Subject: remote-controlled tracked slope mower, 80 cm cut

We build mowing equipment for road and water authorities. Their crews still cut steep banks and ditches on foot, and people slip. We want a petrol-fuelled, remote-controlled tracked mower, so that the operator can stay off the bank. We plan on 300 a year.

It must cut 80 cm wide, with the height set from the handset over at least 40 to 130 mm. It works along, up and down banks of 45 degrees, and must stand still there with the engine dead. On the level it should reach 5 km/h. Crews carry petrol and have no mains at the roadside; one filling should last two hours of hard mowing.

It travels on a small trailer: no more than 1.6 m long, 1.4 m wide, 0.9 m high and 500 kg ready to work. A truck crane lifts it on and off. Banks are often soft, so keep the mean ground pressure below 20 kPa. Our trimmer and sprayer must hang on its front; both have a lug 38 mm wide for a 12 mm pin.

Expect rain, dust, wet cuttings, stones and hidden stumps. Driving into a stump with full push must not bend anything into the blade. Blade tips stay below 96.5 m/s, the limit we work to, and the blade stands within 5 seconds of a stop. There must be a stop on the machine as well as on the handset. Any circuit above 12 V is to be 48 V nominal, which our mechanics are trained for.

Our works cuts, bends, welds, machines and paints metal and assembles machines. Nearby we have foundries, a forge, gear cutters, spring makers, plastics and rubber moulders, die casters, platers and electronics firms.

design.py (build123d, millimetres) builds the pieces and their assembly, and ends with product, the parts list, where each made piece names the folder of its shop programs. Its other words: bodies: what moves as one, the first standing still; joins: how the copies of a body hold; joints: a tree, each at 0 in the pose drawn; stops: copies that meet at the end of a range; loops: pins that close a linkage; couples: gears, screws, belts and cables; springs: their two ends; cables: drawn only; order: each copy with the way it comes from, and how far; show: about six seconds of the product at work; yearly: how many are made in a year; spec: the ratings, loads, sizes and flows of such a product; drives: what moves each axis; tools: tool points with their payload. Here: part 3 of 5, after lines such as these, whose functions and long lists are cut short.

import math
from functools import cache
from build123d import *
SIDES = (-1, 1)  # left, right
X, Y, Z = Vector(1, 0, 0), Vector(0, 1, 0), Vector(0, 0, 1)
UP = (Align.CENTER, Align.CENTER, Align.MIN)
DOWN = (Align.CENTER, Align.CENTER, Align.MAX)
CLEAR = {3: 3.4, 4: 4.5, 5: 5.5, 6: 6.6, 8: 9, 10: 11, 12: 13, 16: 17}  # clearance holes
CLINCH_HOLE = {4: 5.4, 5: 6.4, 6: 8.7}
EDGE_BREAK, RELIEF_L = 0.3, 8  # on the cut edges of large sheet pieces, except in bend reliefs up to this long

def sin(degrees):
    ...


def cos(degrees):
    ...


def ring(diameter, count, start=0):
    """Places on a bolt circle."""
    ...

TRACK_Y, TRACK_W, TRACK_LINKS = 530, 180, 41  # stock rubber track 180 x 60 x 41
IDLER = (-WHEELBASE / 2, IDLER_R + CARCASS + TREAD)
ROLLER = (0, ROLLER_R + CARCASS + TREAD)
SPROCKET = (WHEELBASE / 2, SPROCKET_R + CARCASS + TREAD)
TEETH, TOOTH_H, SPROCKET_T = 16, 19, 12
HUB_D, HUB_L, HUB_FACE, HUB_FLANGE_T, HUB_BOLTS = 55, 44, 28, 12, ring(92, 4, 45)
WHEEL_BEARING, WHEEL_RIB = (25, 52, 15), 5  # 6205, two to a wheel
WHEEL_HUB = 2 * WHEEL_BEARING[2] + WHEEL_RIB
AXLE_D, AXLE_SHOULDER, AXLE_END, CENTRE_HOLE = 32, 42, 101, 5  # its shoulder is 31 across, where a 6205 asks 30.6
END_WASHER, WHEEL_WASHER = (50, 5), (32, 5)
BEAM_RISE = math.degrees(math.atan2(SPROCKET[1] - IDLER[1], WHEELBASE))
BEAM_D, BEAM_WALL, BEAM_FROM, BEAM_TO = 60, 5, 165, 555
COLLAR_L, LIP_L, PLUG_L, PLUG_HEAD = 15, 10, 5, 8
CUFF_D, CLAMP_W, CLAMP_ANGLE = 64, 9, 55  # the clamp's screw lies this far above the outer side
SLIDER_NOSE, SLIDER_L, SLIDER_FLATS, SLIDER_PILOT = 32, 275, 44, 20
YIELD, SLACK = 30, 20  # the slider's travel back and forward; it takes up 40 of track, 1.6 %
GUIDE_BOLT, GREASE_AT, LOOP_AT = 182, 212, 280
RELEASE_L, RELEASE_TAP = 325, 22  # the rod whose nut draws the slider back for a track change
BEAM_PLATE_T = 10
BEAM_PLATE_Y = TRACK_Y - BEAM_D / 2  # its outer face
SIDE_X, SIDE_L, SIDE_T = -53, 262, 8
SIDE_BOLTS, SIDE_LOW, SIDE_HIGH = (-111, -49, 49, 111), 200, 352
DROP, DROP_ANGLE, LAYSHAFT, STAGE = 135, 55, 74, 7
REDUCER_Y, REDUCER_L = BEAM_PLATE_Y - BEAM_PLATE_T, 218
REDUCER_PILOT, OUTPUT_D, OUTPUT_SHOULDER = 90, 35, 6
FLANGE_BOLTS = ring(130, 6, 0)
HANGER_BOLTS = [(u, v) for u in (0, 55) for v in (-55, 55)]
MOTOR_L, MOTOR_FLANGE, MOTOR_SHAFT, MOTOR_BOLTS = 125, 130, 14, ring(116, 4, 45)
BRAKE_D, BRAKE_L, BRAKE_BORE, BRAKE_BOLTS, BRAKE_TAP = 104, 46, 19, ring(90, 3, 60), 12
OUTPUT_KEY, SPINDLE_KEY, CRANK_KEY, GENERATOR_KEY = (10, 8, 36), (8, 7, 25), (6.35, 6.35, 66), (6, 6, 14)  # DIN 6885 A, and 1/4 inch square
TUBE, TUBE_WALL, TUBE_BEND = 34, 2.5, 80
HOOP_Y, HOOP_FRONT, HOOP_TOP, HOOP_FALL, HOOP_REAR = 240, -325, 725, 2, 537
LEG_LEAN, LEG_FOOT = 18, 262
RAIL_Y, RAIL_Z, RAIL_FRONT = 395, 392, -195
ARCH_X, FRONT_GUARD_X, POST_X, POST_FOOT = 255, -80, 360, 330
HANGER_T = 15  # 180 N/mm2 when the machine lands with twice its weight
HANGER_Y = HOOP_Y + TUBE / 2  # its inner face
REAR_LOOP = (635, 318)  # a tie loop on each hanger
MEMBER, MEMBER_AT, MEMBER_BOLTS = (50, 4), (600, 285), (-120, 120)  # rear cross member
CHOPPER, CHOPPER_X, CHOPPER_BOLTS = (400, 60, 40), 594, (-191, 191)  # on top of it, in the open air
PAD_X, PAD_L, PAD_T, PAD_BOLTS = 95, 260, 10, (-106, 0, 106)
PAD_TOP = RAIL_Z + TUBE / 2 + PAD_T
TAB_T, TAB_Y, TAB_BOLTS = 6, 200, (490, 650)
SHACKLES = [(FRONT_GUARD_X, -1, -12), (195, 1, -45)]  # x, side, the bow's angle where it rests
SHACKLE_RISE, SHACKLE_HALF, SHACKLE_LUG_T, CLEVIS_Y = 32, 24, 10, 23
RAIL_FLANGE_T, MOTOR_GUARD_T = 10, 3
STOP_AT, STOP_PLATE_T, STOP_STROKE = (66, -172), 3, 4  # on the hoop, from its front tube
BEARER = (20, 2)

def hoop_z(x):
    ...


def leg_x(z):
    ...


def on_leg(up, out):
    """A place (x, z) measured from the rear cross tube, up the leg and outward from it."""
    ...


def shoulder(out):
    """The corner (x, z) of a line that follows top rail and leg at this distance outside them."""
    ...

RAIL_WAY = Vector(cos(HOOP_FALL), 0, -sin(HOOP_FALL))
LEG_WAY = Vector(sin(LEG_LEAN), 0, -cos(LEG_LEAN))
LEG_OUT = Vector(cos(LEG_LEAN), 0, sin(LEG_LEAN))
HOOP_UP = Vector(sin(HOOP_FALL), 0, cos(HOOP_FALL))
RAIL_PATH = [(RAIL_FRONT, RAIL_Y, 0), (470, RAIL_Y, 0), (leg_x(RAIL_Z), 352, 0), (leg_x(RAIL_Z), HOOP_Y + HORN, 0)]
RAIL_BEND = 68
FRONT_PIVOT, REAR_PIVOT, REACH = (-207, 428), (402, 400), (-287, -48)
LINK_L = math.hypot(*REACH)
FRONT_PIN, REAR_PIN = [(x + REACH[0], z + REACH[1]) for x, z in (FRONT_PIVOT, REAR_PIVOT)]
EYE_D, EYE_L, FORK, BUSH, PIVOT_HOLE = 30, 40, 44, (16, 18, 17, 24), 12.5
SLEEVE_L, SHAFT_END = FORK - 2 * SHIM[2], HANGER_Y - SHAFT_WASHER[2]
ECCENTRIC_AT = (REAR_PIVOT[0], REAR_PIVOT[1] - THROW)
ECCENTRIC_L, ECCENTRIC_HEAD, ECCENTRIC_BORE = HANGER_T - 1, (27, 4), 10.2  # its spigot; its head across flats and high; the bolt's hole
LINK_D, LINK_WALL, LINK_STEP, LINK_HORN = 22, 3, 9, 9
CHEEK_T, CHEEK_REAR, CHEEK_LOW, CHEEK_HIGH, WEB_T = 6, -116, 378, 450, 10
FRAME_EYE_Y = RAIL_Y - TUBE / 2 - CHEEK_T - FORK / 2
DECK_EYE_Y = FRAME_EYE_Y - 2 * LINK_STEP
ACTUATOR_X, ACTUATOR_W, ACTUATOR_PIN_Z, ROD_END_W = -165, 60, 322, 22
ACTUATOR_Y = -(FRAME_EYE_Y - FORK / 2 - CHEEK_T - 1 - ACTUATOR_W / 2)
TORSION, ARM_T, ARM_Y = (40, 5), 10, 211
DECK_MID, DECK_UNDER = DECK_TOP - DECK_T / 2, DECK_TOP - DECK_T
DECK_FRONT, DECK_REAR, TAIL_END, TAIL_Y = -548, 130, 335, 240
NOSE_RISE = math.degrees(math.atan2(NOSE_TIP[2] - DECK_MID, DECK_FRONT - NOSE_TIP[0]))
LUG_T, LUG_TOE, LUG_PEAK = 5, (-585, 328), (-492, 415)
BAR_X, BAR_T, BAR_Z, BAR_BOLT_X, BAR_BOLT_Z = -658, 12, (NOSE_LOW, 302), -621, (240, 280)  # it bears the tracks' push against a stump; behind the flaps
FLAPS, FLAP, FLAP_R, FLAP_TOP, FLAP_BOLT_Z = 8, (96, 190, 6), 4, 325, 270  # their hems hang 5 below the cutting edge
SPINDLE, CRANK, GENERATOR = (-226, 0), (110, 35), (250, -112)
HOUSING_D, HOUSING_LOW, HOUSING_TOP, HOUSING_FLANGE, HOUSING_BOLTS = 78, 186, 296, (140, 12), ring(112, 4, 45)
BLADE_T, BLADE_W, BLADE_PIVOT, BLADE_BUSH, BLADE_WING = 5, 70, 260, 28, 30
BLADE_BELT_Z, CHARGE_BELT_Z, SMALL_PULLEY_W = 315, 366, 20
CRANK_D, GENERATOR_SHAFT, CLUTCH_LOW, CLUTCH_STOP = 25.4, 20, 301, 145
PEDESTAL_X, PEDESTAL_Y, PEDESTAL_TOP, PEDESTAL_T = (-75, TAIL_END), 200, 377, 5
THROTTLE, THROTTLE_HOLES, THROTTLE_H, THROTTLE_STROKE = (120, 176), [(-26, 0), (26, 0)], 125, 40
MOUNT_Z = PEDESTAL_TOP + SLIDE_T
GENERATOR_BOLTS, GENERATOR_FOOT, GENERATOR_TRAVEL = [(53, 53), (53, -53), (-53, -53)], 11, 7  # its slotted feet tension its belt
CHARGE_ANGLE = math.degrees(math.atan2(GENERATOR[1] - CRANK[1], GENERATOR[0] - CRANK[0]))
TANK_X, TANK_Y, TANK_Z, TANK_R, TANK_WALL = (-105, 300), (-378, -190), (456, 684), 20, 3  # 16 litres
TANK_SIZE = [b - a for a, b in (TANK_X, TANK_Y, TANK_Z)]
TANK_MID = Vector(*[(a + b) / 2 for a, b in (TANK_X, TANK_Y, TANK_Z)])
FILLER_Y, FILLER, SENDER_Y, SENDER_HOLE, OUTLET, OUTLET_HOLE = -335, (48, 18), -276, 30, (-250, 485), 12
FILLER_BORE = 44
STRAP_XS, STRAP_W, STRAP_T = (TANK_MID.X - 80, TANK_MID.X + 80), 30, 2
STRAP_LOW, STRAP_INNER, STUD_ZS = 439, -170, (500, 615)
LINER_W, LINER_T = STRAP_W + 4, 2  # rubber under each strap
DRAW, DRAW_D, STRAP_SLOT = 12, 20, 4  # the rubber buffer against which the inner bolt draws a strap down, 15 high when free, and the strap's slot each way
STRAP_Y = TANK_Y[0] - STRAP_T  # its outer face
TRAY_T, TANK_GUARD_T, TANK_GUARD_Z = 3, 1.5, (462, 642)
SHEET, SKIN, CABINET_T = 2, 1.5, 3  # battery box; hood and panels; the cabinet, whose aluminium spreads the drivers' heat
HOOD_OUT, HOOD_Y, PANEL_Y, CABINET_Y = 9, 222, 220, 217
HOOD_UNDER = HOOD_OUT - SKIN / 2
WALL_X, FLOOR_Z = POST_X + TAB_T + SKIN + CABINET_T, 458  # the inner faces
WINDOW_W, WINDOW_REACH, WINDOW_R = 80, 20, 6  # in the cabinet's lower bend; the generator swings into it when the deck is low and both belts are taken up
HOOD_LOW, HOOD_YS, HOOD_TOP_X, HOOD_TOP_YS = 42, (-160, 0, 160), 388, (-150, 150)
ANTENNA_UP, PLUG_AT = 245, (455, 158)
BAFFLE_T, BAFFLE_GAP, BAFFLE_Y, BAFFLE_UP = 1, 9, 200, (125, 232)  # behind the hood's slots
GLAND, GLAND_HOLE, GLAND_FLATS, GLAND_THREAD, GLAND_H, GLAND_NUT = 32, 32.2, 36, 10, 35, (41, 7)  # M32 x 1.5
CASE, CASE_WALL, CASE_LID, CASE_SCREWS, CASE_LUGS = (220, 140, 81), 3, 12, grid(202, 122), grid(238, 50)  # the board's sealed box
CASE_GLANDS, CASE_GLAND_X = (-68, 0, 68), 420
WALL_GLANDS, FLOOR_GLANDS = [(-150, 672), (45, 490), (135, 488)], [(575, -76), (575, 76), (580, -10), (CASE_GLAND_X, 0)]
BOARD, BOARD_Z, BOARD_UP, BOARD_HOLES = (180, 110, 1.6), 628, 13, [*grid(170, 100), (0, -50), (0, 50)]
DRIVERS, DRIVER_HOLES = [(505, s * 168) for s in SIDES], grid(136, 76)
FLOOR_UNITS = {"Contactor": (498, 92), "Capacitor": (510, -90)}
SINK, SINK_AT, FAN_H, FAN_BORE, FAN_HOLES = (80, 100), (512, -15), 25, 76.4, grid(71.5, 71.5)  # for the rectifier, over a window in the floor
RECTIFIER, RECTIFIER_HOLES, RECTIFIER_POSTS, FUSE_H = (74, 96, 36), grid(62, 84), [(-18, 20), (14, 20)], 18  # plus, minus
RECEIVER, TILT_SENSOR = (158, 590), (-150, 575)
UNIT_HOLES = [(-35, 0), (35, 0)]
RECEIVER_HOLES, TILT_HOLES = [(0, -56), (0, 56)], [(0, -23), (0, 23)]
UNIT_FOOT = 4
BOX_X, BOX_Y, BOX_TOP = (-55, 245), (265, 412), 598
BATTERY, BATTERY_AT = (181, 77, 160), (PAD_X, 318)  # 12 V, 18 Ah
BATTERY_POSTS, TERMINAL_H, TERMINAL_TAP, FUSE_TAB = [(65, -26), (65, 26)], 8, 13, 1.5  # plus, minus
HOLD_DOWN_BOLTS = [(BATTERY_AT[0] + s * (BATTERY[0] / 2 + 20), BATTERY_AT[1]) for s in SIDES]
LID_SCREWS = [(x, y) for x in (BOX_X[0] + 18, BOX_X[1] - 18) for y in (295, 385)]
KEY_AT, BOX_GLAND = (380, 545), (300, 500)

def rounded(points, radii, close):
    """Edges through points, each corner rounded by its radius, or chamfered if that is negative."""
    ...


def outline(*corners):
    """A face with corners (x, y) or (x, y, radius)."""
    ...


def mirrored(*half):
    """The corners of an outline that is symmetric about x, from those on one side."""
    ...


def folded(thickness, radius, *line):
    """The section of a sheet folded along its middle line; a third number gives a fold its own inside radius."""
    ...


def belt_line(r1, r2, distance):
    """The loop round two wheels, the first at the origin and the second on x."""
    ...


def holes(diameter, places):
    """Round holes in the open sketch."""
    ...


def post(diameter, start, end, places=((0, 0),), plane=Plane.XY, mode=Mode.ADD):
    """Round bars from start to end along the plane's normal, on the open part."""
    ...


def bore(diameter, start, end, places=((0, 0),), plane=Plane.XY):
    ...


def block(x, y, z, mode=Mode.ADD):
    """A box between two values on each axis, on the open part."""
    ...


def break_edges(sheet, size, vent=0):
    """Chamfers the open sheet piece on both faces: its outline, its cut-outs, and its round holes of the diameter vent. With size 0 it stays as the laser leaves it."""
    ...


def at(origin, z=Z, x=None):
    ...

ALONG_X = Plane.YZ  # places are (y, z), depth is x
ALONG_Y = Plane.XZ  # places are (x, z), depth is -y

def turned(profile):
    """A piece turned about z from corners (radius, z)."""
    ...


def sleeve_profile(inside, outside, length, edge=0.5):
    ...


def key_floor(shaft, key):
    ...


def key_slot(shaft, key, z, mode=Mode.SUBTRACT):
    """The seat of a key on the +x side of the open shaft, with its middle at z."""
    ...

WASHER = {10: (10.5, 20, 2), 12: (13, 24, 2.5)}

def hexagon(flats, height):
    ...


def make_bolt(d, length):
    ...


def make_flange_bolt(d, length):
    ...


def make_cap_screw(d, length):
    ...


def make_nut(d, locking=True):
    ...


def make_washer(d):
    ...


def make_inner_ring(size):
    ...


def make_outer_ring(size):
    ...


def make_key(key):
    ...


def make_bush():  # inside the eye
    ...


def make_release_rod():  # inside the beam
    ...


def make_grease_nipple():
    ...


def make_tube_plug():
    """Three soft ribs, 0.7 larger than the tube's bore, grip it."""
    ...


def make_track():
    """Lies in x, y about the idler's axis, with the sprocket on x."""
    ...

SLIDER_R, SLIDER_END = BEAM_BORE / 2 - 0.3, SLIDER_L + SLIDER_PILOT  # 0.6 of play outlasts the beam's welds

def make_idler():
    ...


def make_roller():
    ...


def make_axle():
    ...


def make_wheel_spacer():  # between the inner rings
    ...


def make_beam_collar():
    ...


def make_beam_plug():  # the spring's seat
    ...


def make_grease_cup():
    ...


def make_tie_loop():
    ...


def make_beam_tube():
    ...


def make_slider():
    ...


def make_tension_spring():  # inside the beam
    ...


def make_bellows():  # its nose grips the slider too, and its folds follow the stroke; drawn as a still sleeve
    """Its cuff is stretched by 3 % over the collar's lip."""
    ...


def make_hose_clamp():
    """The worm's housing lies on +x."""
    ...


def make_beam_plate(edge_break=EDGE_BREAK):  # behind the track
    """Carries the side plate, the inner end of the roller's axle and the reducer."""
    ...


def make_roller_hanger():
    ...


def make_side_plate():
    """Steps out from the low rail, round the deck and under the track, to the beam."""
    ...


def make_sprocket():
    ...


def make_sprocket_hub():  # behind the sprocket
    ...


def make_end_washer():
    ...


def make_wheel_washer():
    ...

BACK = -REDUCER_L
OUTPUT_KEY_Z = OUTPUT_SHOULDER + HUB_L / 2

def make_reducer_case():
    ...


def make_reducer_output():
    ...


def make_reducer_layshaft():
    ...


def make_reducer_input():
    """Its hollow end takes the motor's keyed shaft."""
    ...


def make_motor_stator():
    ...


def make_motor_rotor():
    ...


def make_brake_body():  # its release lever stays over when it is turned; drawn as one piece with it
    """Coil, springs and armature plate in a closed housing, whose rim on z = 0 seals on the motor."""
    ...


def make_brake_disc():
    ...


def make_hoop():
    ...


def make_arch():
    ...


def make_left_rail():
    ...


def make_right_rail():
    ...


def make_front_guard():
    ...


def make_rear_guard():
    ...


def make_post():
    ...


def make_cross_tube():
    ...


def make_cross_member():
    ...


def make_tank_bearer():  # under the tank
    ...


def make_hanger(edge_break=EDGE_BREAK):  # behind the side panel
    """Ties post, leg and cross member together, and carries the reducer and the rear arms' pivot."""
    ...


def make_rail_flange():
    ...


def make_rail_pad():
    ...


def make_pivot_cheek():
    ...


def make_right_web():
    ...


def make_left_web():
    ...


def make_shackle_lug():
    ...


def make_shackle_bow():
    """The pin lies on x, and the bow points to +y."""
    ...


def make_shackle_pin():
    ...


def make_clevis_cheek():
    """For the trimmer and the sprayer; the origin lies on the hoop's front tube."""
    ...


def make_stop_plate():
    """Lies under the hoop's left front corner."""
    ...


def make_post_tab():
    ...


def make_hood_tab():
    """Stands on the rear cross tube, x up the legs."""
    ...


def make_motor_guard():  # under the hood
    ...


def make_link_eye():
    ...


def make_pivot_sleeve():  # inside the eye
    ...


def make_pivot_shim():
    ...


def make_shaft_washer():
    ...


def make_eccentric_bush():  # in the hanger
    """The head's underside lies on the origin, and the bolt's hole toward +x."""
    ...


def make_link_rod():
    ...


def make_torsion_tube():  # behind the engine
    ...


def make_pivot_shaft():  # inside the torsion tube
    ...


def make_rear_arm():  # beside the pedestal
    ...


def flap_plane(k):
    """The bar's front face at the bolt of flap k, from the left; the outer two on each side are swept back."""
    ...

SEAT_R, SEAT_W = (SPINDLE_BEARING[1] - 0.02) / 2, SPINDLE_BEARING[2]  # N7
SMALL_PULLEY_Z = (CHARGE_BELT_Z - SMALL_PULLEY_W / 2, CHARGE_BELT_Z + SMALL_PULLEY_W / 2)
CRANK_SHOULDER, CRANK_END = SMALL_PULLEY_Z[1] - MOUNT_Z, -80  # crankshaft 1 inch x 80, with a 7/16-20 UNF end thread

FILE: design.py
def make_throttle_case():  # behind the engine
    """Stands on the slide; the Bowden cable's sheath sits in its nose."""
    with BuildPart() as case:
        add(footed(64, 24, THROTTLE_HOLES))
        block((-18, 18), (-12, 12), (UNIT_FOOT, THROTTLE_H - 12))
        post(12, THROTTLE_H - 12, THROTTLE_H)
        bore(8.1, 10, THROTTLE_H - 15)
        bore(2, 10, THROTTLE_H)
    return case.part


def make_throttle_rod():  # inside its case, where it pulls the cable's wire
    with BuildPart() as rod:
        post(8, 12 + THROTTLE_STROKE, THROTTLE_H - 17)
    return rod.part


GENERATOR_KEY_Z = CHARGE_BELT_Z - MOUNT_Z
GENERATOR_END = SMALL_PULLEY_Z[0] + 1 - MOUNT_Z


def make_generator_stator():  # behind the tank
    with BuildPart() as stator:
        add(turned([(0, -5), (24.8, -5), (24.8, 0), (56, 0), *[(r, z + dz) for z in range(20, 140, 12) for r, dz in ((56, 0), (52, 0), (52, 7), (56, 7))], (56, 172, 8), (0, 172)]))
        for x, y in GENERATOR_BOLTS:
            extrude(Face(belt_line(22, 11, math.hypot(x, y))).moved(Rot(0, 0, math.degrees(math.atan2(y, x)))), amount=GENERATOR_FOOT, dir=Z)
        with BuildSketch(), Locations(*GENERATOR_BOLTS):
            SlotOverall(22 + 2 * GENERATOR_TRAVEL, 22, rotation=CHARGE_ANGLE)
        extrude(amount=GENERATOR_FOOT)
        with BuildSketch(), Locations(*GENERATOR_BOLTS):
            SlotOverall(CLEAR[8] + 2 * GENERATOR_TRAVEL, CLEAR[8], rotation=CHARGE_ANGLE)
        extrude(amount=GENERATOR_FOOT, mode=Mode.SUBTRACT)
        block((-30, 30), (-25, 25), (172, 200))  # terminal box, with a fuse in each phase
        bore(80, 18, 150)
        bore(25.1, -5, 162)
    return stator.part


def make_generator_rotor():  # inside the generator
    with BuildPart() as rotor:
        post(79, 18.2, 149.8)
        post(25, CRANK_SHOULDER, 160)
        post(GENERATOR_SHAFT - 0.02, GENERATOR_END, 0)
        key_slot(GENERATOR_SHAFT, GENERATOR_KEY, GENERATOR_KEY_Z)
        bore(6, GENERATOR_END, GENERATOR_END + 18)
    return rotor.part


def make_generator_washer():
    return turned(sleeve_profile(6.6, 28, 3, edge=0))


# ---------------------------------------------------------------- tank; its origin is its middle
def tank_body(inset=0):
    """The outside, or with the wall as inset the room within."""
    length, width, height = TANK_SIZE
    y, z = width / 2 - inset, height / 2 - inset
    with BuildPart() as body:
        Box(length - 2 * inset, 2 * y, 2 * z)
        fillet(body.edges(), TANK_R - inset)
        for x in (x - TANK_MID.X for x in STRAP_XS):  # grooves for the straps, with gentle flanks
            path = Wire(rounded([(x, -y, -z - 5), (x, -y, z), (x, y + 5, z)], [TANK_R - inset] * 3, False))
            with BuildSketch(Plane(origin=path @ 0, x_dir=Y, z_dir=Z)):
                add(outline(*mirrored((-LINER_T, LINER_W / 2 + 10 + inset / 4), (LINER_T, LINER_W / 2 + 1 + inset / 4))))
            sweep(path=path, mode=Mode.SUBTRACT)
    return body.part


def make_tank():
    with BuildPart() as tank:
        add(tank_body())
        add(tank_body(TANK_WALL), mode=Mode.SUBTRACT)
        bore(FILLER_BORE, 0, TANK_SIZE[2], [(0, FILLER_Y - TANK_MID.Y)])
        bore(SENDER_HOLE, 0, TANK_SIZE[2], [(0, SENDER_Y - TANK_MID.Y)])
        bore(OUTLET_HOLE, 0, TANK_SIZE[0], [(OUTLET[0] - TANK_MID.Y, OUTLET[1] - TANK_MID.Z)], ALONG_X)
    return tank.part


def make_filler_neck():
    r, spigot = FILLER[0] / 2, FILLER_BORE / 2 - 0.1
    return turned([(r - 5, -TANK_WALL), (spigot, -TANK_WALL, -1), (spigot, 0), (r + 6, 0), (r + 6, 2.5, 1), (r, 2.5), (r, FILLER[1], -1), (r - 5, FILLER[1])])


def make_tank_cap():
    with BuildPart() as cap:
        add(turned([(FILLER[0] / 2, -15), (33, -15), (33, 8, 4), (0, 8), (0, 0), (FILLER[0] / 2, 0)]))
        bore(5, -15, 8, ring(68, 16))
    return cap.part


SENDER_FLANGE = (SENDER_HOLE, 56, 2)


def make_level_sender():
    r, head = SENDER_HOLE / 2, SENDER_FLANGE[2]
    return turned([(0, 10), (21, 10, 3), (21, head), (r, head), (r, -TANK_WALL), (r + 0.5, -TANK_WALL - 0.3), (r - 1, -10), (4, -10), (4, -175), (13, -175, 3), (13, -200, 3), (0, -200)])


def make_sender_flange():
    return turned(sleeve_profile(*SENDER_FLANGE, edge=0.3))


def make_fuel_outlet():  # behind the tank
    """Hose elbow in its rubber seat, which the tank's wall squeezes by an eighth; the barb points along y."""
    r = OUTLET_HOLE / 2 + 0.5
    with BuildPart() as elbow:
        add(turned([(2, -8), (r - 1.5, -8), (r + 0.4, -TANK_WALL - 0.6), (r, -TANK_WALL), (r, 0), (10, 0), (10, 4), (5, 4), (5, 20, 3), (0, 20), (0, 16), (2, 16)]))
        post(7, -20, 0, [(0, 14)], ALONG_Y)
        bore(3, -20, 0, [(0, 14)], ALONG_Y)
    return elbow.part


PICKUP = (30, 14)


def make_fuel_pickup():  # inside the tank
    """Slides on its hose to the lowest corner, so that the engine draws fuel on any slope."""
    return turned([(0, 0), (PICKUP[0] / 2, 0, 3), (PICKUP[0] / 2, PICKUP[1], 3), (0, PICKUP[1])])


TAB_TOP = TANK_Z[1] - DRAW


def make_tank_tray():
    """Only two tabs fold out at the top, so that a long socket reaches the slide's bolts between them."""
    half = TRAY_T / 2
    outer, inner, wall = TANK_Y[0] + half, TANK_Y[1] + half, TAB_TOP - 20
    with BuildPart() as tray:
        with BuildSketch(ALONG_X.offset(PAD_X)):
            add(folded(TRAY_T, 3, (-RAIL_Y - 15, PAD_TOP + half), (outer, PAD_TOP + half), (outer, TANK_Z[0] - half), (inner, TANK_Z[0] - half), (inner, wall)))
        extrude(amount=PAD_L / 2, both=True)
        with BuildSketch(*[ALONG_X.offset(x) for x in STRAP_XS]):
            add(folded(TRAY_T, 3, (inner, wall - 5), (inner, TAB_TOP - half), (STRAP_INNER + 11, TAB_TOP - half)))
        extrude(amount=STRAP_W / 2, both=True)
        bore(CLEAR[8], PAD_TOP, PAD_TOP + TRAY_T, [(PAD_X + x, -RAIL_Y) for x in PAD_BOLTS])
        bore(CLEAR[6], -outer - half, -outer + half, [(x, STRAP_LOW) for x in STRAP_XS], ALONG_Y)
        bore(CLINCH_HOLE[6], TAB_TOP - TRAY_T, TAB_TOP, [(x, STRAP_INNER) for x in STRAP_XS])
    return tray.part


def make_tank_strap():
    y, z = STRAP_Y + STRAP_T / 2, TANK_Z[1] + STRAP_T / 2
    with BuildPart() as strap:
        with BuildSketch(ALONG_X):
            add(folded(STRAP_T, TANK_R, (y, STRAP_LOW - 10), (y, z), (STRAP_INNER + 14, z)))
        extrude(amount=STRAP_W / 2, both=True)
        bore(CLEAR[6], 0, RAIL_Y, [(0, STRAP_LOW)], ALONG_Y)
        bore(6, 0, RAIL_Y, [(0, z) for z in STUD_ZS], ALONG_Y)
        with BuildSketch(Plane.XY.offset(TANK_Z[1])), Locations((0, STRAP_INNER)):
            SlotOverall(CLEAR[6] + 2 * STRAP_SLOT, CLEAR[6], rotation=90)
        extrude(amount=STRAP_T, mode=Mode.SUBTRACT)
    return strap.part


def make_strap_liner():
    y, z = TANK_Y[0] + LINER_T / 2, TANK_Z[1] - LINER_T / 2
    with BuildPart() as liner:
        with BuildSketch(ALONG_X):
            add(folded(LINER_T, TANK_R - LINER_T, (y, TANK_Z[0] + 10), (y, z), (TANK_Y[1] - 10, z)))
        extrude(amount=LINER_W / 2, both=True)
    return liner.part


def make_draw_buffer():
    return turned(sleeve_profile(CLEAR[6], DRAW_D, DRAW, edge=0))


def make_tank_guard(edge_break=EDGE_BREAK):
    y, x = STRAP_Y - TANK_GUARD_T / 2, TANK_SIZE[0] / 2 + TANK_GUARD_T
    with BuildPart() as guard:
        with BuildSketch(Plane.XY.offset(TANK_GUARD_Z[0])):
            add(folded(TANK_GUARD_T, 2, (-x, y + 115), (-x, y), (x, y), (x, y + 115)))
        extrude(amount=TANK_GUARD_Z[1] - TANK_GUARD_Z[0])
        bore(CLEAR[6], 0, RAIL_Y, [(x - TANK_MID.X, z) for x in STRAP_XS for z in STUD_ZS], ALONG_Y)
        break_edges(guard, edge_break)
    return guard.part


# ---------------------------------------------------------------- hood, cabinet and battery box
def on_top(x, out):
    """A place (x, z) this far above the top rails' axes."""
    return (x, hoop_z(x) + out / cos(HOOP_FALL))


def back_plane(out):
    """Parallel to the legs; places are (up, -y), and depth is outward."""
    x, z = on_leg(0, out)
    return Plane(origin=(x, 0, z), x_dir=-LEG_WAY, z_dir=LEG_OUT)


def top_plane(x, out):
    x, z = on_top(x, out)
    return Plane(origin=(x, 0, z), x_dir=RAIL_WAY, z_dir=HOOP_UP)

def make_hood(edge_break=EDGE_BREAK):
    with BuildPart() as hood:
        with BuildSketch(ALONG_Y):
            add(folded(SKIN, TUBE_BEND + HOOD_UNDER, on_top(WALL_X - CABINET_T, HOOD_OUT), shoulder(HOOD_OUT), on_leg(20, HOOD_OUT)))
        extrude(amount=HOOD_Y, both=True)
        with BuildSketch(back_plane(HOOD_OUT)):
            with Locations(*[(170 + 18 * k, s * 112) for k in range(4) for s in SIDES]):
                SlotOverall(160, 5, rotation=90)
            with Locations(*[(HOOD_LOW, y) for y in HOOD_YS]):
                Circle(CLEAR[6] / 2)
            with Locations((ANTENNA_UP, 0)):
                Circle(6)
        extrude(amount=SKIN, both=True, mode=Mode.SUBTRACT)
        bore(CLEAR[5], -SKIN, SKIN, [(0, y) for y in HOOD_TOP_YS], top_plane(HOOD_TOP_X, HOOD_OUT))
        bore(16, -SKIN, SKIN, [(0, PLUG_AT[1])], top_plane(PLUG_AT[0], HOOD_OUT))
        break_edges(hood, edge_break)
    return hood.part


def make_baffle():  # inside the hood
    """Leads the rain that comes through the slots down past the electrics; x runs up the legs."""
    y, z = BAFFLE_Y - BAFFLE_T / 2, -BAFFLE_GAP - BAFFLE_T / 2
    with BuildPart() as baffle:
        with BuildSketch(ALONG_X.offset(BAFFLE_UP[0])):
            add(folded(BAFFLE_T, 1, (-y, 0), (-y, z), (y, z), (y, 0)))
        extrude(amount=BAFFLE_UP[1] - BAFFLE_UP[0])
    return baffle.part


FLOOR_SCREWS = [(x + u, y + v) for x, y in DRIVERS for u, v in DRIVER_HOLES] + [(x + u, y + v) for x, y in FLOOR_UNITS.values() for u, v in UNIT_HOLES]
WALL_SCREWS = [(y + u, z + v) for (y, z), places in ((RECEIVER, RECEIVER_HOLES), (TILT_SENSOR, TILT_HOLES), ((0, BOARD_Z), CASE_LUGS)) for u, v in places]
SINK_SCREWS = [(SINK_AT[0] + u, SINK_AT[1] + v) for u, v in FAN_HOLES]


def make_cabinet(edge_break=EDGE_BREAK):
    """Perforated front wall and floor in one, with flanges for the hood. Water runs off the floor's open sides."""
    t = CABINET_T
    x, z, out = WALL_X - t / 2, FLOOR_Z - t / 2, HOOD_UNDER - t / 2
    with BuildPart() as cabinet:
        with BuildSketch(ALONG_Y):
            add(folded(t, t, on_top(HOOD_TOP_X + 12, out), on_top(x, out), (x, z), (leg_x(z) + out / cos(LEG_LEAN), z), on_leg(HOOD_LOW - 14, out)))
        extrude(amount=CABINET_Y, both=True)
        with BuildSketch(ALONG_X.offset(x)):
            with Locations(*[(22 * k, 662) for k in range(-4, 5)]):
                SlotOverall(48, 11, rotation=90)
            with Locations(*[(22 * k, 492) for k in range(-8, 1)], *[(y, 683) for y in (-115, 115, 137, 159)], *[(s * 172, z) for s in SIDES for z in range(545, 640, 24)]):
                Circle(6)
            for places, d in ((WALL_GLANDS, GLAND_HOLE), (WALL_SCREWS, CLINCH_HOLE[4]), ([(s * TAB_Y, z) for s in SIDES for z in TAB_BOLTS], CLEAR[6])):
                with Locations(*places):
                    Circle(d / 2)
        extrude(amount=t, both=True, mode=Mode.SUBTRACT)
        for places, d in ((FLOOR_GLANDS, GLAND_HOLE), (FLOOR_SCREWS, CLINCH_HOLE[4]), ([SINK_AT], FAN_BORE), (SINK_SCREWS, CLEAR[4])):
            bore(d, z - t, z + t, places)
        for normal in (X, Z):
            with BuildSketch(Plane(origin=(WALL_X, GENERATOR[1], FLOOR_Z), x_dir=Y, z_dir=normal)):
                RectangleRounded(WINDOW_W, 2 * WINDOW_REACH, WINDOW_R)
            extrude(amount=2 * t, both=True, mode=Mode.SUBTRACT)
        bore(CLINCH_HOLE[5], -t, t, [(0, y) for y in HOOD_TOP_YS], top_plane(HOOD_TOP_X, HOOD_OUT).offset(out - HOOD_OUT))
        bore(CLEAR[6], -t, t, [(HOOD_LOW, y) for y in HOOD_YS], back_plane(out))
        break_edges(cabinet, edge_break)
    return cabinet.part


def make_right_panel(edge_break=EDGE_BREAK):
    """Closes the cabinet's side, and folds out into a shelf that lies on the low rail."""
    z, x, notch, heel = RAIL_Z + TUBE / 2 + SKIN / 2, POST_X + TAB_T + SKIN / 2, REAR_PIVOT[0] + 42, leg_x(RAIL_Z) - 35
    with BuildPart() as panel:
        with BuildSketch(ALONG_Y.offset(-PANEL_Y)):
            add(outline((x + 8, 442), (notch, 442, 12), (notch, z + 8), (heel, z + 8), on_leg(45, -6), (*shoulder(-6), TUBE_BEND - 6), on_top(x + 8, -6)))
            with Locations(*[(465, 528 + 22 * k) for k in range(4)]):
                SlotOverall(120, 3, mode=Mode.SUBTRACT)
        extrude(amount=SKIN / 2, both=True)
        with BuildSketch(Plane.XY.offset(TAB_BOLTS[0] - 20)):
            add(folded(SKIN, 2, (x + 10, PANEL_Y), (x, PANEL_Y), (x, TAB_Y - 12)))
        extrude(amount=TAB_BOLTS[1] - TAB_BOLTS[0] + 40)
        bore(CLEAR[6], x - SKIN, x + SKIN, [(TAB_Y, z) for z in TAB_BOLTS], ALONG_X)
        with BuildSketch(ALONG_X.offset(notch)):
            add(folded(SKIN, 2, (PANEL_Y, z + 10), (PANEL_Y, z), (PANEL_Y + 20, z)))
        extrude(amount=heel - notch)
        with BuildSketch(Plane.XY.offset(z)):
            add(outline((notch, PANEL_Y + 15), (heel, PANEL_Y + 15), (heel, 360, 25), (*RAIL_PATH[1][:2], RAIL_BEND),
                        (POST_X + 20, RAIL_Y, 4), (POST_X + 20, HANGER_Y + 28, 4), (notch, HANGER_Y + 28, 10)))
        extrude(amount=SKIN / 2, both=True)
        break_edges(panel, edge_break)
    return panel.part


def make_left_panel(edge_break=EDGE_BREAK):
    with BuildPart() as panel:
        add(make_right_panel(edge_break))
        mirror(about=Plane.XZ, mode=Mode.REPLACE)
    return panel.part


BOX_FLOOR = PAD_TOP + SHEET


def make_battery_box(edge_break=EDGE_BREAK):
    (x0, x1), (y0, y1), half = BOX_X, BOX_Y, SHEET / 2
    z0, z1 = PAD_TOP + half, BOX_TOP - half
    with BuildPart() as box:
        with BuildSketch(ALONG_Y.offset(-y0 - 6)):
            add(folded(SHEET, 2, (x0 + 30, z1), (x0 + half, z1), (x0 + half, z0), (x1 - half, z0), (x1 - half, z1), (x1 - 30, z1)))
        extrude(amount=y0 + 6 - y1)
        with BuildSketch(ALONG_X.offset(x0 + 6)):
            add(folded(SHEET, 2, (y0 + 10, z0), (y0 + half, z0), (y0 + half, z1)))
        extrude(amount=x1 - x0 - 12)
        bore(CLEAR[8], PAD_TOP, BOX_FLOOR, [(PAD_X + x, RAIL_Y) for x in PAD_BOLTS])
        bore(CLINCH_HOLE[5], PAD_TOP, BOX_FLOOR, HOLD_DOWN_BOLTS)
        bore(CLINCH_HOLE[5], BOX_TOP - SHEET, BOX_TOP, LID_SCREWS)
        bore(22.3, x1 - SHEET, x1, [KEY_AT], ALONG_X)
        bore(GLAND_HOLE, x1 - SHEET, x1, [BOX_GLAND], ALONG_X)
        break_edges(box, edge_break)
    return box.part


def make_box_lid(edge_break=EDGE_BREAK):
    (x0, x1), (y0, y1), half = BOX_X, BOX_Y, SHEET / 2
    with BuildPart() as lid:
        with BuildSketch(ALONG_X.offset(x0)):
            add(folded(SHEET, 2, (y0 - 1 - half, BOX_TOP - 20), (y0 - 1 - half, BOX_TOP + half), (y1 + 2 + half, BOX_TOP + half), (y1 + 2 + half, PAD_TOP)))
        extrude(amount=x1 - x0)
        bore(CLEAR[5], BOX_TOP, BOX_TOP + SHEET, LID_SCREWS)
        break_edges(lid, edge_break)
    return lid.part


def make_hold_down():  # inside the battery box
    """Stands at one end of the battery, with a lip over its top and a wing round each of its sides."""
    half, lip = SHEET / 2, 16
    x, y, z = BATTERY[0] / 2 + half + 0.5, BATTERY[1] / 2 + half + 0.5, BATTERY[2] + half
    with BuildPart() as strap:
        with BuildSketch(ALONG_Y):
            add(folded(SHEET, 2, (x - lip, z), (x, z), (x, half), (x + 29, half)))
        extrude(amount=12, both=True)
        with BuildSketch(Plane.XY.offset(BATTERY[2] * 0.6)):
            add(folded(SHEET, 2, (x - lip, -y), (x, -y), (x, y), (x - lip, y)))
        extrude(amount=10, both=True)
        bore(CLEAR[5], 0, SHEET, [(HOLD_DOWN_BOLTS[1][0] - BATTERY_AT[0], 0)])
    return strap.part


def make_battery():
    length, width, height = BATTERY
    with BuildPart() as battery:
        Box(length, width, height, align=UP)
        fillet(battery.edges(), 3)
        post(12, height, height + TERMINAL_H, BATTERY_POSTS)
        bore(5, height + TERMINAL_H - TERMINAL_TAP, height + TERMINAL_H, BATTERY_POSTS)
    return battery.part


def make_battery_fuse():  # inside the battery box
    """Lies between the terminals; its tab is screwed to the plus one, at the origin."""
    with BuildPart() as fuse:
        block((-9, 9), (9, 42), (-TERMINAL_H, 5))
        block((-6, 6), (-6, 9), (0, FUSE_TAB))
        bore(CLEAR[5], 0, FUSE_TAB)
    return fuse.part


def make_lid_pad():  # keeps the lid off the terminals
    with BuildPart() as pad:
        Box(50, 90, 2, align=DOWN)
    return pad.part


CASE_RIM, LID_POCKET = UNIT_FOOT + CASE[2] - CASE_LID, 4.5


def case_shell(low, high, hollow):
    """A part of the control box between two heights, with a boss in each corner."""
    with BuildPart() as shell:
        with BuildSketch(Plane.XY.offset(low)):
            RectangleRounded(*CASE[:2], 8)
        extrude(amount=high - low)
        with BuildSketch(Plane.XY.offset(hollow[0])):
            Rectangle(*[side - 2 * CASE_WALL for side in CASE[:2]])
            with Locations(*CASE_SCREWS):
                Rectangle(14, 14, mode=Mode.SUBTRACT)
        extrude(amount=hollow[1] - hollow[0], mode=Mode.SUBTRACT)
    return shell.part


def make_control_box():  # inside the cabinet
    with BuildPart() as case:
        add(footed(254, 66, CASE_LUGS))
        add(case_shell(UNIT_FOOT, CASE_RIM, (UNIT_FOOT + CASE_WALL, CASE_RIM)))
        post(7, UNIT_FOOT, BOARD_UP, BOARD_HOLES)
        bore(3, BOARD_UP - 6, BOARD_UP, BOARD_HOLES)
        bore(4, CASE_RIM - 10, CASE_RIM, CASE_SCREWS)
        bore(GLAND_HOLE, CASE[1] / 2 - CASE_WALL, CASE[1] / 2, [(y, CASE_GLAND_X - WALL_X) for y in CASE_GLANDS], ALONG_Y)
    return case.part


def make_control_lid():  # its gasket is foamed into its rim
    with BuildPart() as lid:
        add(case_shell(0, CASE_LID, (0, CASE_LID - CASE_WALL)))
        bore(CLEAR[4], 0, CASE_LID, CASE_SCREWS)
        bore(8, CASE_LID - LID_POCKET, CASE_LID, CASE_SCREWS)
    return lid.part


def make_control_board():  # inside the control box
    with BuildPart() as board:
        with BuildSketch():
            Rectangle(*BOARD[:2])
            holes(3.2, BOARD_HOLES)
        extrude(amount=BOARD[2])
    return board.part


def footed(length, width, places):
    """The foot of an electrical unit, with its screw holes."""
    with BuildPart() as foot:
        with BuildSketch():
            RectangleRounded(length, width, 4)
            holes(CLEAR[4], places)
        extrude(amount=UNIT_FOOT)
    return foot.part


def make_driver():  # inside the cabinet
    with BuildPart() as driver:
        add(footed(150, 90, DRIVER_HOLES))
        block((-60, 60), (-45, 45), (UNIT_FOOT, 40))
        with Locations(*[(x, 0, 40) for x in range(-24, 21, 8)]):
            Box(3, 90, 10, align=UP)
        post(16, 40, 50, [(45, y) for y in (-28, 0, 28)] + [(-45, y) for y in (-30, 30)])  # U, V, W and the bus, in their boots
        block((-54, -38), (-14, 14), (40, 48))  # signal plug
    return driver.part


def make_contactor():  # inside the cabinet
    with BuildPart() as unit:
        add(footed(82, 36, UNIT_HOLES))
        post(46, UNIT_FOOT, 58)
        post(16, 58, 72, [(-12, 0), (12, 0)])  # terminals in their boots
    return unit.part


def make_rectifier():  # inside the cabinet
    """Its base lies on the heat sink, and its terminals point up, along y."""
    width, length, height = RECTIFIER
    with BuildPart() as unit:
        add(footed(width, length, RECTIFIER_HOLES))
        block((-width / 2, width / 2), (12 - length / 2, length / 2 - 12), (UNIT_FOOT, height))
        post(18, 12 - length / 2, -length / 2, RECTIFIER_POSTS, ALONG_Y)
        bore(6, 14 - length / 2, -length / 2, RECTIFIER_POSTS[:1], ALONG_Y)
    return unit.part


def make_heat_sink():  # inside the cabinet
    """A ribbed tunnel along z, with its thick side on +y."""
    side, length = SINK
    with BuildPart() as sink:
        with BuildSketch():
            Rectangle(side, side)
            with Locations((0, -3)), GridLocations(5.8, 0, 11, 1):
                Rectangle(4.5, side - 12, mode=Mode.SUBTRACT)
        extrude(amount=length)
        for end, way in ((0, 1), (length, -1)):
            bore(4, end, end + 12 * way, FAN_HOLES)
        bore(4, -side / 2, 8 - side / 2, [(x, length / 2 + z) for x, z in RECTIFIER_HOLES], ALONG_Y)
    return sink.part


def make_fan_frame():  # on the heat sink
    with BuildPart() as frame:
        with BuildSketch():
            RectangleRounded(SINK[0], SINK[0], 4)
            holes(FAN_BORE, [(0, 0)])
            holes(4.3, FAN_HOLES)
        extrude(amount=FAN_H)
        with PolarLocations(FAN_BORE / 4, 4, 45):
            Box(FAN_BORE / 2 + 2, 3, 3, align=UP)
        post(35, 0, 3)
        post(28, 3, FAN_H - 4)
    return frame.part


def make_fan_rotor():  # on the heat sink
    with BuildPart() as rotor:
        post(35, 3.5, FAN_H - 1)
        with Locations((0, 0, 14)), PolarLocations(26, 7):
            Box(21, 20, 1.2, rotation=(50, 0, 0))
        bore(28.1, 0, FAN_H - 3.8)
    return rotor.part


def make_capacitor():  # inside the cabinet
    with BuildPart() as unit:
        add(footed(82, 24, UNIT_HOLES))
        post(56, 0, 105)
        post(18, 105, 111, [(-12, 0), (12, 0)])  # terminals in their boots
    return unit.part


def make_main_fuse():  # on the rectifier's plus terminal
    with BuildPart() as unit:
        block((-11, 11), (-11, 11), (0, FUSE_H))
        bore(CLEAR[6], 0, FUSE_H)
    return unit.part


def make_tilt_sensor():  # inside the cabinet
    with BuildPart() as unit:
        add(footed(30, 58, TILT_HOLES))
        block((-15, 15), (-17, 17), (UNIT_FOOT, 22))
    return unit.part


def make_chopper():  # on the cross member
    length, width, height = CHOPPER
    with BuildPart() as unit:
        with BuildSketch(ALONG_Y):
            with Locations((0, height / 2)):
                RectangleRounded(width, height, 3)
        extrude(amount=length / 2 - 17, both=True)
        Box(width - 16, length, UNIT_FOOT, align=UP)
        bore(CLEAR[5], 0, UNIT_FOOT, [(0, y) for y in CHOPPER_BOLTS])
    return unit.part


def make_receiver():  # inside the cabinet
    with BuildPart() as unit:
        add(footed(54, 124, RECEIVER_HOLES))
        block((-27, 27), (-48, 48), (UNIT_FOOT, 40))
        fillet(unit.edges().group_by(Axis.Z)[-1], 4)
        post(8, 40, 50, [(0, 30)])
    return unit.part


def make_antenna():  # on the back of the hood
    return turned([(0, -12), (6, -12), (6, 0), (15, 0), (13, 16, 5), (0, 16)])


def make_panel_nut(thread):
    with BuildPart() as nut:
        add(hexagon(thread + 6, 5))
        bore(thread, 0, 5)
    return nut.part


def make_switch_body():
    """Collar and threaded neck of a 22 mm panel switch."""
    return turned([(0, -13), (11, -13), (11, 0), (14.75, 0), (14.75, 11, 1.2), (9.05, 11), (9.05, 4), (0, 4)])


def make_switch_contacts():
    with BuildPart() as contacts:
        block((-14.75, 14.75), (-14.75, 14.75), (-19, -13))
        block((-10, 10), (-19, 19), (-47, -19))
    return contacts.part


def make_stop_head():
    return turned([(0, 4 + STOP_STROKE), (9, 4 + STOP_STROKE), (9, 20), (20, 20, 1.5), (20, 39, 9.5), (0, 39)])


def make_switch_key():
    with BuildPart() as key:
        post(18, 4.05, 14)
        block((-1.2, 1.2), (-11, 11), (14, 38))
    return key.part


# ---------------------------------------------------------------- where things stand
BEAM_WAY = Vector(cos(BEAM_RISE), 0, sin(BEAM_RISE))
LINK_WAY = Vector(REACH[0], 0, REACH[1]) / LINK_L
DROP_WAY = Vector(cos(DROP_ANGLE), 0, sin(DROP_ANGLE))
CAP_WAY = Vector(LUG_PEAK[0] - LUG_TOE[0], 0, LUG_PEAK[1] - LUG_TOE[1]).normalized()
NOSE_UP = Vector(sin(NOSE_RISE), 0, cos(NOSE_RISE))
FLIP = Rot(180, 0, 0)
HALF_TURN = {-1: Rot(0, 0, 180), 1: Rot(0, 0, 0)}  # brings a piece drawn on the right to the left
NOSE = at((DECK_FRONT, 0, DECK_MID), NOSE_UP, NOSE_UP.cross(Y))
ENGINE, THROTTLE_PLACE = Pos(*CRANK, MOUNT_Z), Pos(*THROTTLE, MOUNT_Z)
ACTUATOR = Pos(ACTUATOR_X, ACTUATOR_Y, FRONT_PIVOT[1])
STOP_BUTTON = at((HOOP_FRONT, 0, HOOP_TOP), HOOP_UP, RAIL_WAY) * Pos(*STOP_AT, -TUBE / 2)
KEY_SWITCH = at((BOX_X[1], *KEY_AT), X, Y)
ANTENNA = Location(back_plane(HOOD_OUT + SKIN / 2)) * Pos(ANTENNA_UP, 0)
CASE_PLACE = at((WALL_X, 0, BOARD_Z), X, Y)
BOARD_PLACE = CASE_PLACE * Pos(0, 0, BOARD_UP)
FAN = Pos(*SINK_AT, FLOOR_Z + SINK[1])
RECTIFIER_PLACE = at((SINK_AT[0], SINK_AT[1] + SINK[0] / 2, FLOOR_Z + SINK[1] / 2), Y, -X)
RECTIFIER_PLUS, RECTIFIER_MINUS = ((RECTIFIER_PLACE * Pos(x, RECTIFIER[1] / 2, z)).position for x, z in RECTIFIER_POSTS)


def side_point(place, y):
    return Vector(place[0], y, place[1])


def outward(place, side, y, way=1):
    """At a place (x, z), y from the middle on that side, facing out (or in, with way -1)."""
    return at(side_point(place, side * y), Y * side * way, X)


def on_beam(side, along, out=0):
    return side_point(IDLER, side * (TRACK_Y + out)) + BEAM_WAY * along


def on_hoop(x, side=0):
    return at((x, side * HOOP_Y, hoop_z(x)), HOOP_UP, RAIL_WAY)


def hubs(wheels, *depths):
    """For each wheel: left outer, left inner, right outer, right inner."""
    return [outward(w, s, TRACK_Y + k * (AXLE_SHOULDER + d), k) for w in wheels for s in SIDES for k in (1, -1) for d in depths]


def reducer(side):
    return at(side_point(SPROCKET, side * REDUCER_Y), Y * side, DROP_WAY)


def motor(side):
    return reducer(side) * Pos(DROP, 0, BACK)


def output(side, z=0):
    return outward(SPROCKET, side, REDUCER_Y + z)


def keyed_at(shaft, key, z):
    return at((key_floor(shaft, key), 0, z), X, Z)


def on_floor(name):
    return Pos(*FLOOR_UNITS[name], FLOOR_Z)


def on_wall(place, x=WALL_X, way=X):
    return at((x, *place), way, Y)


SHACKLE_PLACES = [on_hoop(x, s) * Pos(0, 0, SHACKLE_RISE) * HALF_TURN[s] * Rot(lift, 0, 0) for x, s, lift in SHACKLES]
RAIL_BOLTS = [outward((SIDE_X + x, SIDE_HIGH), s, RAIL_Y + RAIL_FLANGE_T / 2 + SIDE_T) for s in SIDES for x in SIDE_BOLTS]
WHEELS = (IDLER, ROLLER)
SEATS = (0, WHEEL_BEARING[2] + WHEEL_RIB)
REAR_EYE_Y = PEDESTAL_Y + FORK / 2
FRONT_EYES = [side_point(p, s * y) for s in SIDES for p, y in ((FRONT_PIVOT, FRAME_EYE_Y), (FRONT_PIN, DECK_EYE_Y))]
PINNED_EYES = FRONT_EYES + [side_point(REAR_PIN, s * REAR_EYE_Y) for s in SIDES]
SHAFT_EYES = [side_point(REAR_PIVOT, s * (SHAFT_END - SLEEVE_L / 2)) for s in SIDES]
LINK_FORKS = [(outward(p, s, y, way), FORK / 2 + t) for s in SIDES for p, y, t, way in ((FRONT_PIVOT, FRAME_EYE_Y, CHEEK_T, 1), (FRONT_PIN, DECK_EYE_Y, LUG_T, -1))]  # z points to the bolt's head
TRUNNION = ACTUATOR_W / 2 + 1 + CHEEK_T
TRUNNION_L = CHEEK_T + 2
ROD_FORK = ROD_END_W / 2 + 0.5 + CHEEK_T
ROD_PIN = (ACTUATOR_X, ACTUATOR_PIN_Z)
BLADE_PINS = [(SPINDLE[0] + s * BLADE_PIVOT, SPINDLE[1]) for s in (1, -1)]
BAR_BOLTS = [(s, z) for s in SIDES for z in BAR_BOLT_Z]
FLAP_PLACES = [Location(flap_plane(k)) for k in range(FLAPS)]
TANK_STUDS = [(x, z) for x in STRAP_XS for z in STUD_ZS]
TAB_SCREWS = [(s * TAB_Y, z) for s in SIDES for z in TAB_BOLTS]
SPINDLE_SEATS = (HOUSING_LOW, HOUSING_TOP - SEAT_W)
GLANDS = [*[(on_wall(p), CABINET_T) for p in WALL_GLANDS], *[(Pos(*p, FLOOR_Z), CABINET_T) for p in FLOOR_GLANDS],
          *[(at((CASE_GLAND_X, y, BOARD_Z - CASE[1] / 2), -Z, Y), CASE_WALL) for y in CASE_GLANDS], (on_wall(BOX_GLAND, BOX_X[1]), SHEET)]  # each with its wall's thickness
CHOPPER_PLACE = Pos(CHOPPER_X, 0, MEMBER_AT[1] + MEMBER[0] / 2)
TERMINALS = [Pos(*BATTERY_AT, BOX_FLOOR + BATTERY[2] + TERMINAL_H) * Pos(*p) for p in BATTERY_POSTS]
PICKUP_PLACE = Pos(TANK_MID.X, FILLER_Y, TANK_Z[0] + TANK_WALL)
BLADE_SPAN, CHARGE_SPAN = math.dist(CRANK, SPINDLE), math.dist(CRANK, GENERATOR)

if __name__ == "__main__":
    for name, maker in list(globals().items()):
        if name.startswith("make_"):
            globals()[name] = cache(maker)  # each piece is built once
    assembly = Compound(children=[
        Pos(0, 0, 0) * make_hoop(),  # Hoop-1
        on_hoop(ARCH_X) * make_arch(),  # Arch-1
        Pos(0, 0, RAIL_Z) * make_left_rail(),  # Left rail-1
        Pos(0, 0, RAIL_Z) * make_right_rail(),  # Right rail-1
        *[Pos(FRONT_GUARD_X, s * RAIL_Y, RAIL_Z) * HALF_TURN[-s] * make_front_guard() for s in SIDES],  # Front guard
        Pos(POST_X, -RAIL_Y, RAIL_Z) * make_rear_guard(),  # Rear guard-1
        *[Pos(POST_X, s * HOOP_Y, POST_FOOT) * make_post() for s in SIDES],  # Post
        at((leg_x(RAIL_Z), 0, RAIL_Z), Y, LEG_WAY) * make_cross_tube(),  # Cross tube-1
        at(side_point(MEMBER_AT, 0), Y, X) * make_cross_member(),  # Cross member-1
        *[Pos(0, s * (HANGER_Y + HANGER_T / 2), 0) * make_hanger() for s in SIDES],  # Hanger
        *[Pos(SIDE_X, s * RAIL_Y, 0) * make_rail_flange() for s in SIDES],  # Rail flange
        *[Pos(PAD_X, s * RAIL_Y, PAD_TOP - PAD_T) * make_rail_pad() for s in SIDES],  # Rail pad
        *[Pos(0, s * (FRAME_EYE_Y + k * (FORK + CHEEK_T) / 2), 0) * make_pivot_cheek() for s in SIDES for k in (1, -1)],  # Pivot cheek
        Pos(0, ACTUATOR_Y + TRUNNION - CHEEK_T / 2, 0) * make_pivot_cheek(),  # Pivot cheek-5
        Pos(CHEEK_REAR + WEB_T / 2, TUBE / 2 - RAIL_Y, 0) * make_left_web(),  # Left web-1
        Pos(CHEEK_REAR + WEB_T / 2, RAIL_Y - TUBE / 2, 0) * HALF_TURN[-1] * make_right_web(),  # Right web-1
        at((CHEEK_REAR + WEB_T, -HOOP_Y, TANK_Z[0] - TRAY_T - BEARER[0] / 2), X, Y) * make_tank_bearer(),  # Tank bearer-1
        *[on_hoop(x, s) * make_shackle_lug() for x, s, _ in SHACKLES],  # Shackle lug
        *[p * make_shackle_bow() for p in SHACKLE_PLACES],  # Shackle bow
        *[p * make_shackle_pin() for p in SHACKLE_PLACES],  # Shackle pin
        *[Pos(HOOP_FRONT, s * CLEVIS_Y, HOOP_TOP) * make_clevis_cheek() for s in SIDES],  # Clevis cheek
        on_hoop(HOOP_FRONT) * Pos(0, 0, -TUBE / 2) * make_stop_plate(),  # Stop plate-1
        *[Pos(POST_X + TAB_T / 2, 0, 0) * HALF_TURN[s] * make_post_tab() for s in SIDES],  # Post tab
        Location(back_plane(HOOD_UNDER - CABINET_T - TAB_T)) * make_hood_tab(),  # Hood tab-1
        *[at((RAIL_FRONT, s * RAIL_Y, RAIL_Z), -X) * make_tube_plug() for s in SIDES],  # Tube plug
        *[at((leg_x(LEG_FOOT), s * HOOP_Y, LEG_FOOT), LEG_WAY) * make_tube_plug() for s in SIDES],  # Tube plug
        *[Pos(POST_X, s * HOOP_Y, POST_FOOT) * FLIP * make_tube_plug() for s in SIDES],  # Tube plug
        at((MEMBER_AT[0] + MEMBER[0] / 2, 0, MEMBER_AT[1]), X, Z) * make_motor_guard(),  # Motor guard-1
        *[at((MEMBER_AT[0] + MEMBER[0] / 2 + MOTOR_GUARD_T, y, MEMBER_AT[1]), X) * make_flange_bolt(6, 10) for y in MEMBER_BOLTS],  # Motor guard bolt

        *[reducer(s) * make_reducer_case() for s in SIDES],  # Reducer case
        *[output(s) * make_reducer_output() for s in SIDES],  # Reducer output
        *[reducer(s) * Pos(LAYSHAFT, 0) * make_reducer_layshaft() for s in SIDES],  # Reducer layshaft
        *[reducer(s) * Pos(DROP, 0) * make_reducer_input() for s in SIDES],  # Reducer input
        *[motor(s) * make_motor_stator() for s in SIDES],  # Motor stator
        *[motor(s) * make_motor_rotor() for s in SIDES],  # Motor rotor
        *[motor(s) * Pos(*p, -10) * FLIP * make_cap_screw(6, 20) for s in SIDES for p in MOTOR_BOLTS],  # Motor screw
        *[motor(s) * Pos(0, 0, -MOTOR_L) * make_brake_body() for s in SIDES],  # Brake body
        *[motor(s) * Pos(0, 0, -MOTOR_L) * make_brake_disc() for s in SIDES],  # Brake disc
        *[motor(s) * Pos(*p, -MOTOR_L - BRAKE_L) * FLIP * make_cap_screw(5, 55) for s in SIDES for p in BRAKE_BOLTS],  # Brake screw
        *[reducer(s) * Pos(*p, BACK - HANGER_T) * FLIP * make_bolt(10, 30) for s in SIDES for p in HANGER_BOLTS],  # Hanger bolt
        *[reducer(s) * Pos(*p, BEAM_PLATE_T) * make_bolt(10, 25) for s in SIDES for p in FLANGE_BOLTS],  # Reducer bolt
        *[output(s) * keyed_at(OUTPUT_D, OUTPUT_KEY, OUTPUT_KEY_Z) * make_key(OUTPUT_KEY) for s in SIDES],  # Sprocket key
        *[output(s, OUTPUT_SHOULDER) * make_sprocket_hub() for s in SIDES],  # Sprocket hub
        *[output(s, OUTPUT_SHOULDER + HUB_FACE) * make_sprocket() for s in SIDES],  # Sprocket
        *[output(s, OUTPUT_SHOULDER + HUB_FACE + SPROCKET_T) * Pos(*p) * make_bolt(10, 25) for s in SIDES for p in HUB_BOLTS],  # Sprocket bolt
        *[output(s, OUTPUT_SHOULDER + HUB_L) * make_end_washer() for s in SIDES],  # End washer
        *[output(s, OUTPUT_SHOULDER + HUB_L + END_WASHER[1]) * make_bolt(12, 30) for s in SIDES],  # End bolt

        *[at(on_beam(s, 0), BEAM_WAY, Y * s) * make_beam_tube() for s in SIDES],  # Beam tube
        *[at(on_beam(s, BEAM_FROM), -BEAM_WAY) * make_beam_collar() for s in SIDES],  # Beam collar
        *[at(on_beam(s, BEAM_TO), -BEAM_WAY) * make_beam_plug() for s in SIDES],  # Beam plug
        *[Pos(0, s * (BEAM_PLATE_Y - BEAM_PLATE_T / 2), 0) * make_beam_plate() for s in SIDES],  # Beam plate
        *[Pos(side_point(ROLLER, s * (TRACK_Y + (BEAM_D + BEAM_PLATE_T) / 2))) * make_roller_hanger() for s in SIDES],  # Roller hanger
        *[at(on_beam(s, GREASE_AT, BEAM_D / 2), Y * s) * make_grease_cup() for s in SIDES],  # Grease cup
        *[at(on_beam(s, GREASE_AT, BEAM_D / 2 + 5), Y * s) * make_grease_nipple() for s in SIDES],  # Grease nipple
        *[at(on_beam(s, LOOP_AT, BEAM_D / 2), Y * s, BEAM_WAY) * make_tie_loop() for s in SIDES],  # Tie loop
        *[outward(REAR_LOOP, s, HANGER_Y + HANGER_T) * make_tie_loop() for s in SIDES],  # Tie loop
        *[at(on_beam(s, SLIDER_L), BEAM_WAY) * make_tension_spring() for s in SIDES],  # Tension spring
        *[at(on_beam(s, BEAM_FROM - COLLAR_L), -BEAM_WAY) * make_bellows() for s in SIDES],  # Bellows

        *[at(on_beam(s, BEAM_FROM - COLLAR_L - 0.5), -BEAM_WAY, Y * s) * Rot(0, 0, -s * CLAMP_ANGLE) * make_hose_clamp() for s in SIDES],  # Hose clamp
        *[at(on_beam(s, 0), BEAM_WAY, Y * s) * make_slider() for s in SIDES],  # Slider
        *[at(on_beam(s, SLIDER_END - RELEASE_TAP + RELEASE_L), BEAM_WAY) * make_release_rod() for s in SIDES],  # Release rod
        *[at(on_beam(s, BEAM_TO + PLUG_HEAD + SLACK + 0.5), BEAM_WAY) * make_nut(12) for s in SIDES],  # Release nut
        *[at(on_beam(s, GUIDE_BOLT, BEAM_D / 2), Y * s) * make_bolt(10, 75) for s in SIDES],  # Guide bolt
        *[at(on_beam(s, GUIDE_BOLT, -BEAM_D / 2), -Y * s) * make_nut(10) for s in SIDES],  # Guide nut
        *[Pos(SIDE_X, 0, 0) * HALF_TURN[s] * make_side_plate() for s in SIDES],  # Side plate
        *[outward((SIDE_X + x, SIDE_LOW), s, BEAM_PLATE_Y + SIDE_T) * make_bolt(10, 20) for s in SIDES for x in SIDE_BOLTS],  # Beam bolt
        *[p * make_washer(10) for p in RAIL_BOLTS],  # Rail washer
        *[p * Pos(0, 0, WASHER[10][2]) * make_bolt(10, 20) for p in RAIL_BOLTS],  # Rail bolt
        *[outward(w, s, TRACK_Y) * make_axle() for w in WHEELS for s in SIDES],  # Axle
        *[p * make_idler() for p in hubs([IDLER], 0)],  # Idler
        *[p * make_roller() for p in hubs([ROLLER], 0)],  # Roller
        *[p * make_inner_ring(WHEEL_BEARING) for p in hubs(WHEELS, *SEATS)],  # Wheel bearing inner
        *[p * make_outer_ring(WHEEL_BEARING) for p in hubs(WHEELS, *SEATS)],  # Wheel bearing outer
        *[p * make_wheel_spacer() for p in hubs(WHEELS, WHEEL_BEARING[2])],  # Wheel spacer
        *[p * make_wheel_washer() for p in hubs(WHEELS, WHEEL_HUB)],  # Wheel washer
        *[p * make_nut(16) for p in hubs(WHEELS, WHEEL_HUB + WHEEL_WASHER[1])],  # Wheel nut
        *[at(on_beam(s, 0), -Y, BEAM_WAY) * make_track() for s in SIDES],  # Track

        *[at(side_point(FRONT_PIVOT, s * (FRAME_EYE_Y - LINK_STEP)), LINK_WAY, Y.cross(LINK_WAY)) * make_link_rod() for s in SIDES],  # Link rod
        *[at(p, Y) * make_link_eye() for p in PINNED_EYES + SHAFT_EYES],  # Link eye
        *[at(p + Y * k * EYE_L / 2, Y * k) * make_bush() for p in PINNED_EYES for k in SIDES],  # Bush
        *[at(p + Y * s * EYE_L / 2, Y * s) * make_bush() for p, s in zip(SHAFT_EYES, SIDES)],  # Bush
        *[at(p - Y * SLEEVE_L / 2, Y) * make_pivot_sleeve() for p in PINNED_EYES],  # Pivot sleeve
        *[at(p + Y * k * SLEEVE_L / 2, Y * k) * make_pivot_shim() for p in PINNED_EYES for k in SIDES],  # Pivot shim
        *[p * Pos(0, 0, half) * make_bolt(12, 75) for p, half in LINK_FORKS],  # Link bolt
        *[p * FLIP * Pos(0, 0, half) * make_washer(12) for p, half in LINK_FORKS],  # Link washer
        *[p * FLIP * Pos(0, 0, half + WASHER[12][2]) * make_nut(12) for p, half in LINK_FORKS],  # Link nut
        at(side_point(REAR_PIVOT, 0), Y) * make_torsion_tube(),  # Torsion tube-1
        at(side_point(REAR_PIVOT, 0), Y) * make_pivot_shaft(),  # Pivot shaft-1
        *[at(side_point(REAR_PIVOT, s * ARM_Y), Y, LINK_WAY) * make_rear_arm() for s in SIDES],  # Rear arm
        *[outward(REAR_PIVOT, s, SHAFT_END) * make_shaft_washer() for s in SIDES],  # Shaft washer
        *[at(side_point(ECCENTRIC_AT, s * (HANGER_Y + HANGER_T)), Y * s, Z) * make_eccentric_bush() for s in SIDES],  # Eccentric bush
        *[outward(REAR_PIVOT, s, HANGER_Y + HANGER_T + ECCENTRIC_HEAD[1]) * make_bolt(10, 40) for s in SIDES],  # Shaft bolt
        *[outward(REAR_PIN, s, PEDESTAL_Y + FORK + CHEEK_T) * make_bolt(12, 65) for s in SIDES],  # Arm bolt
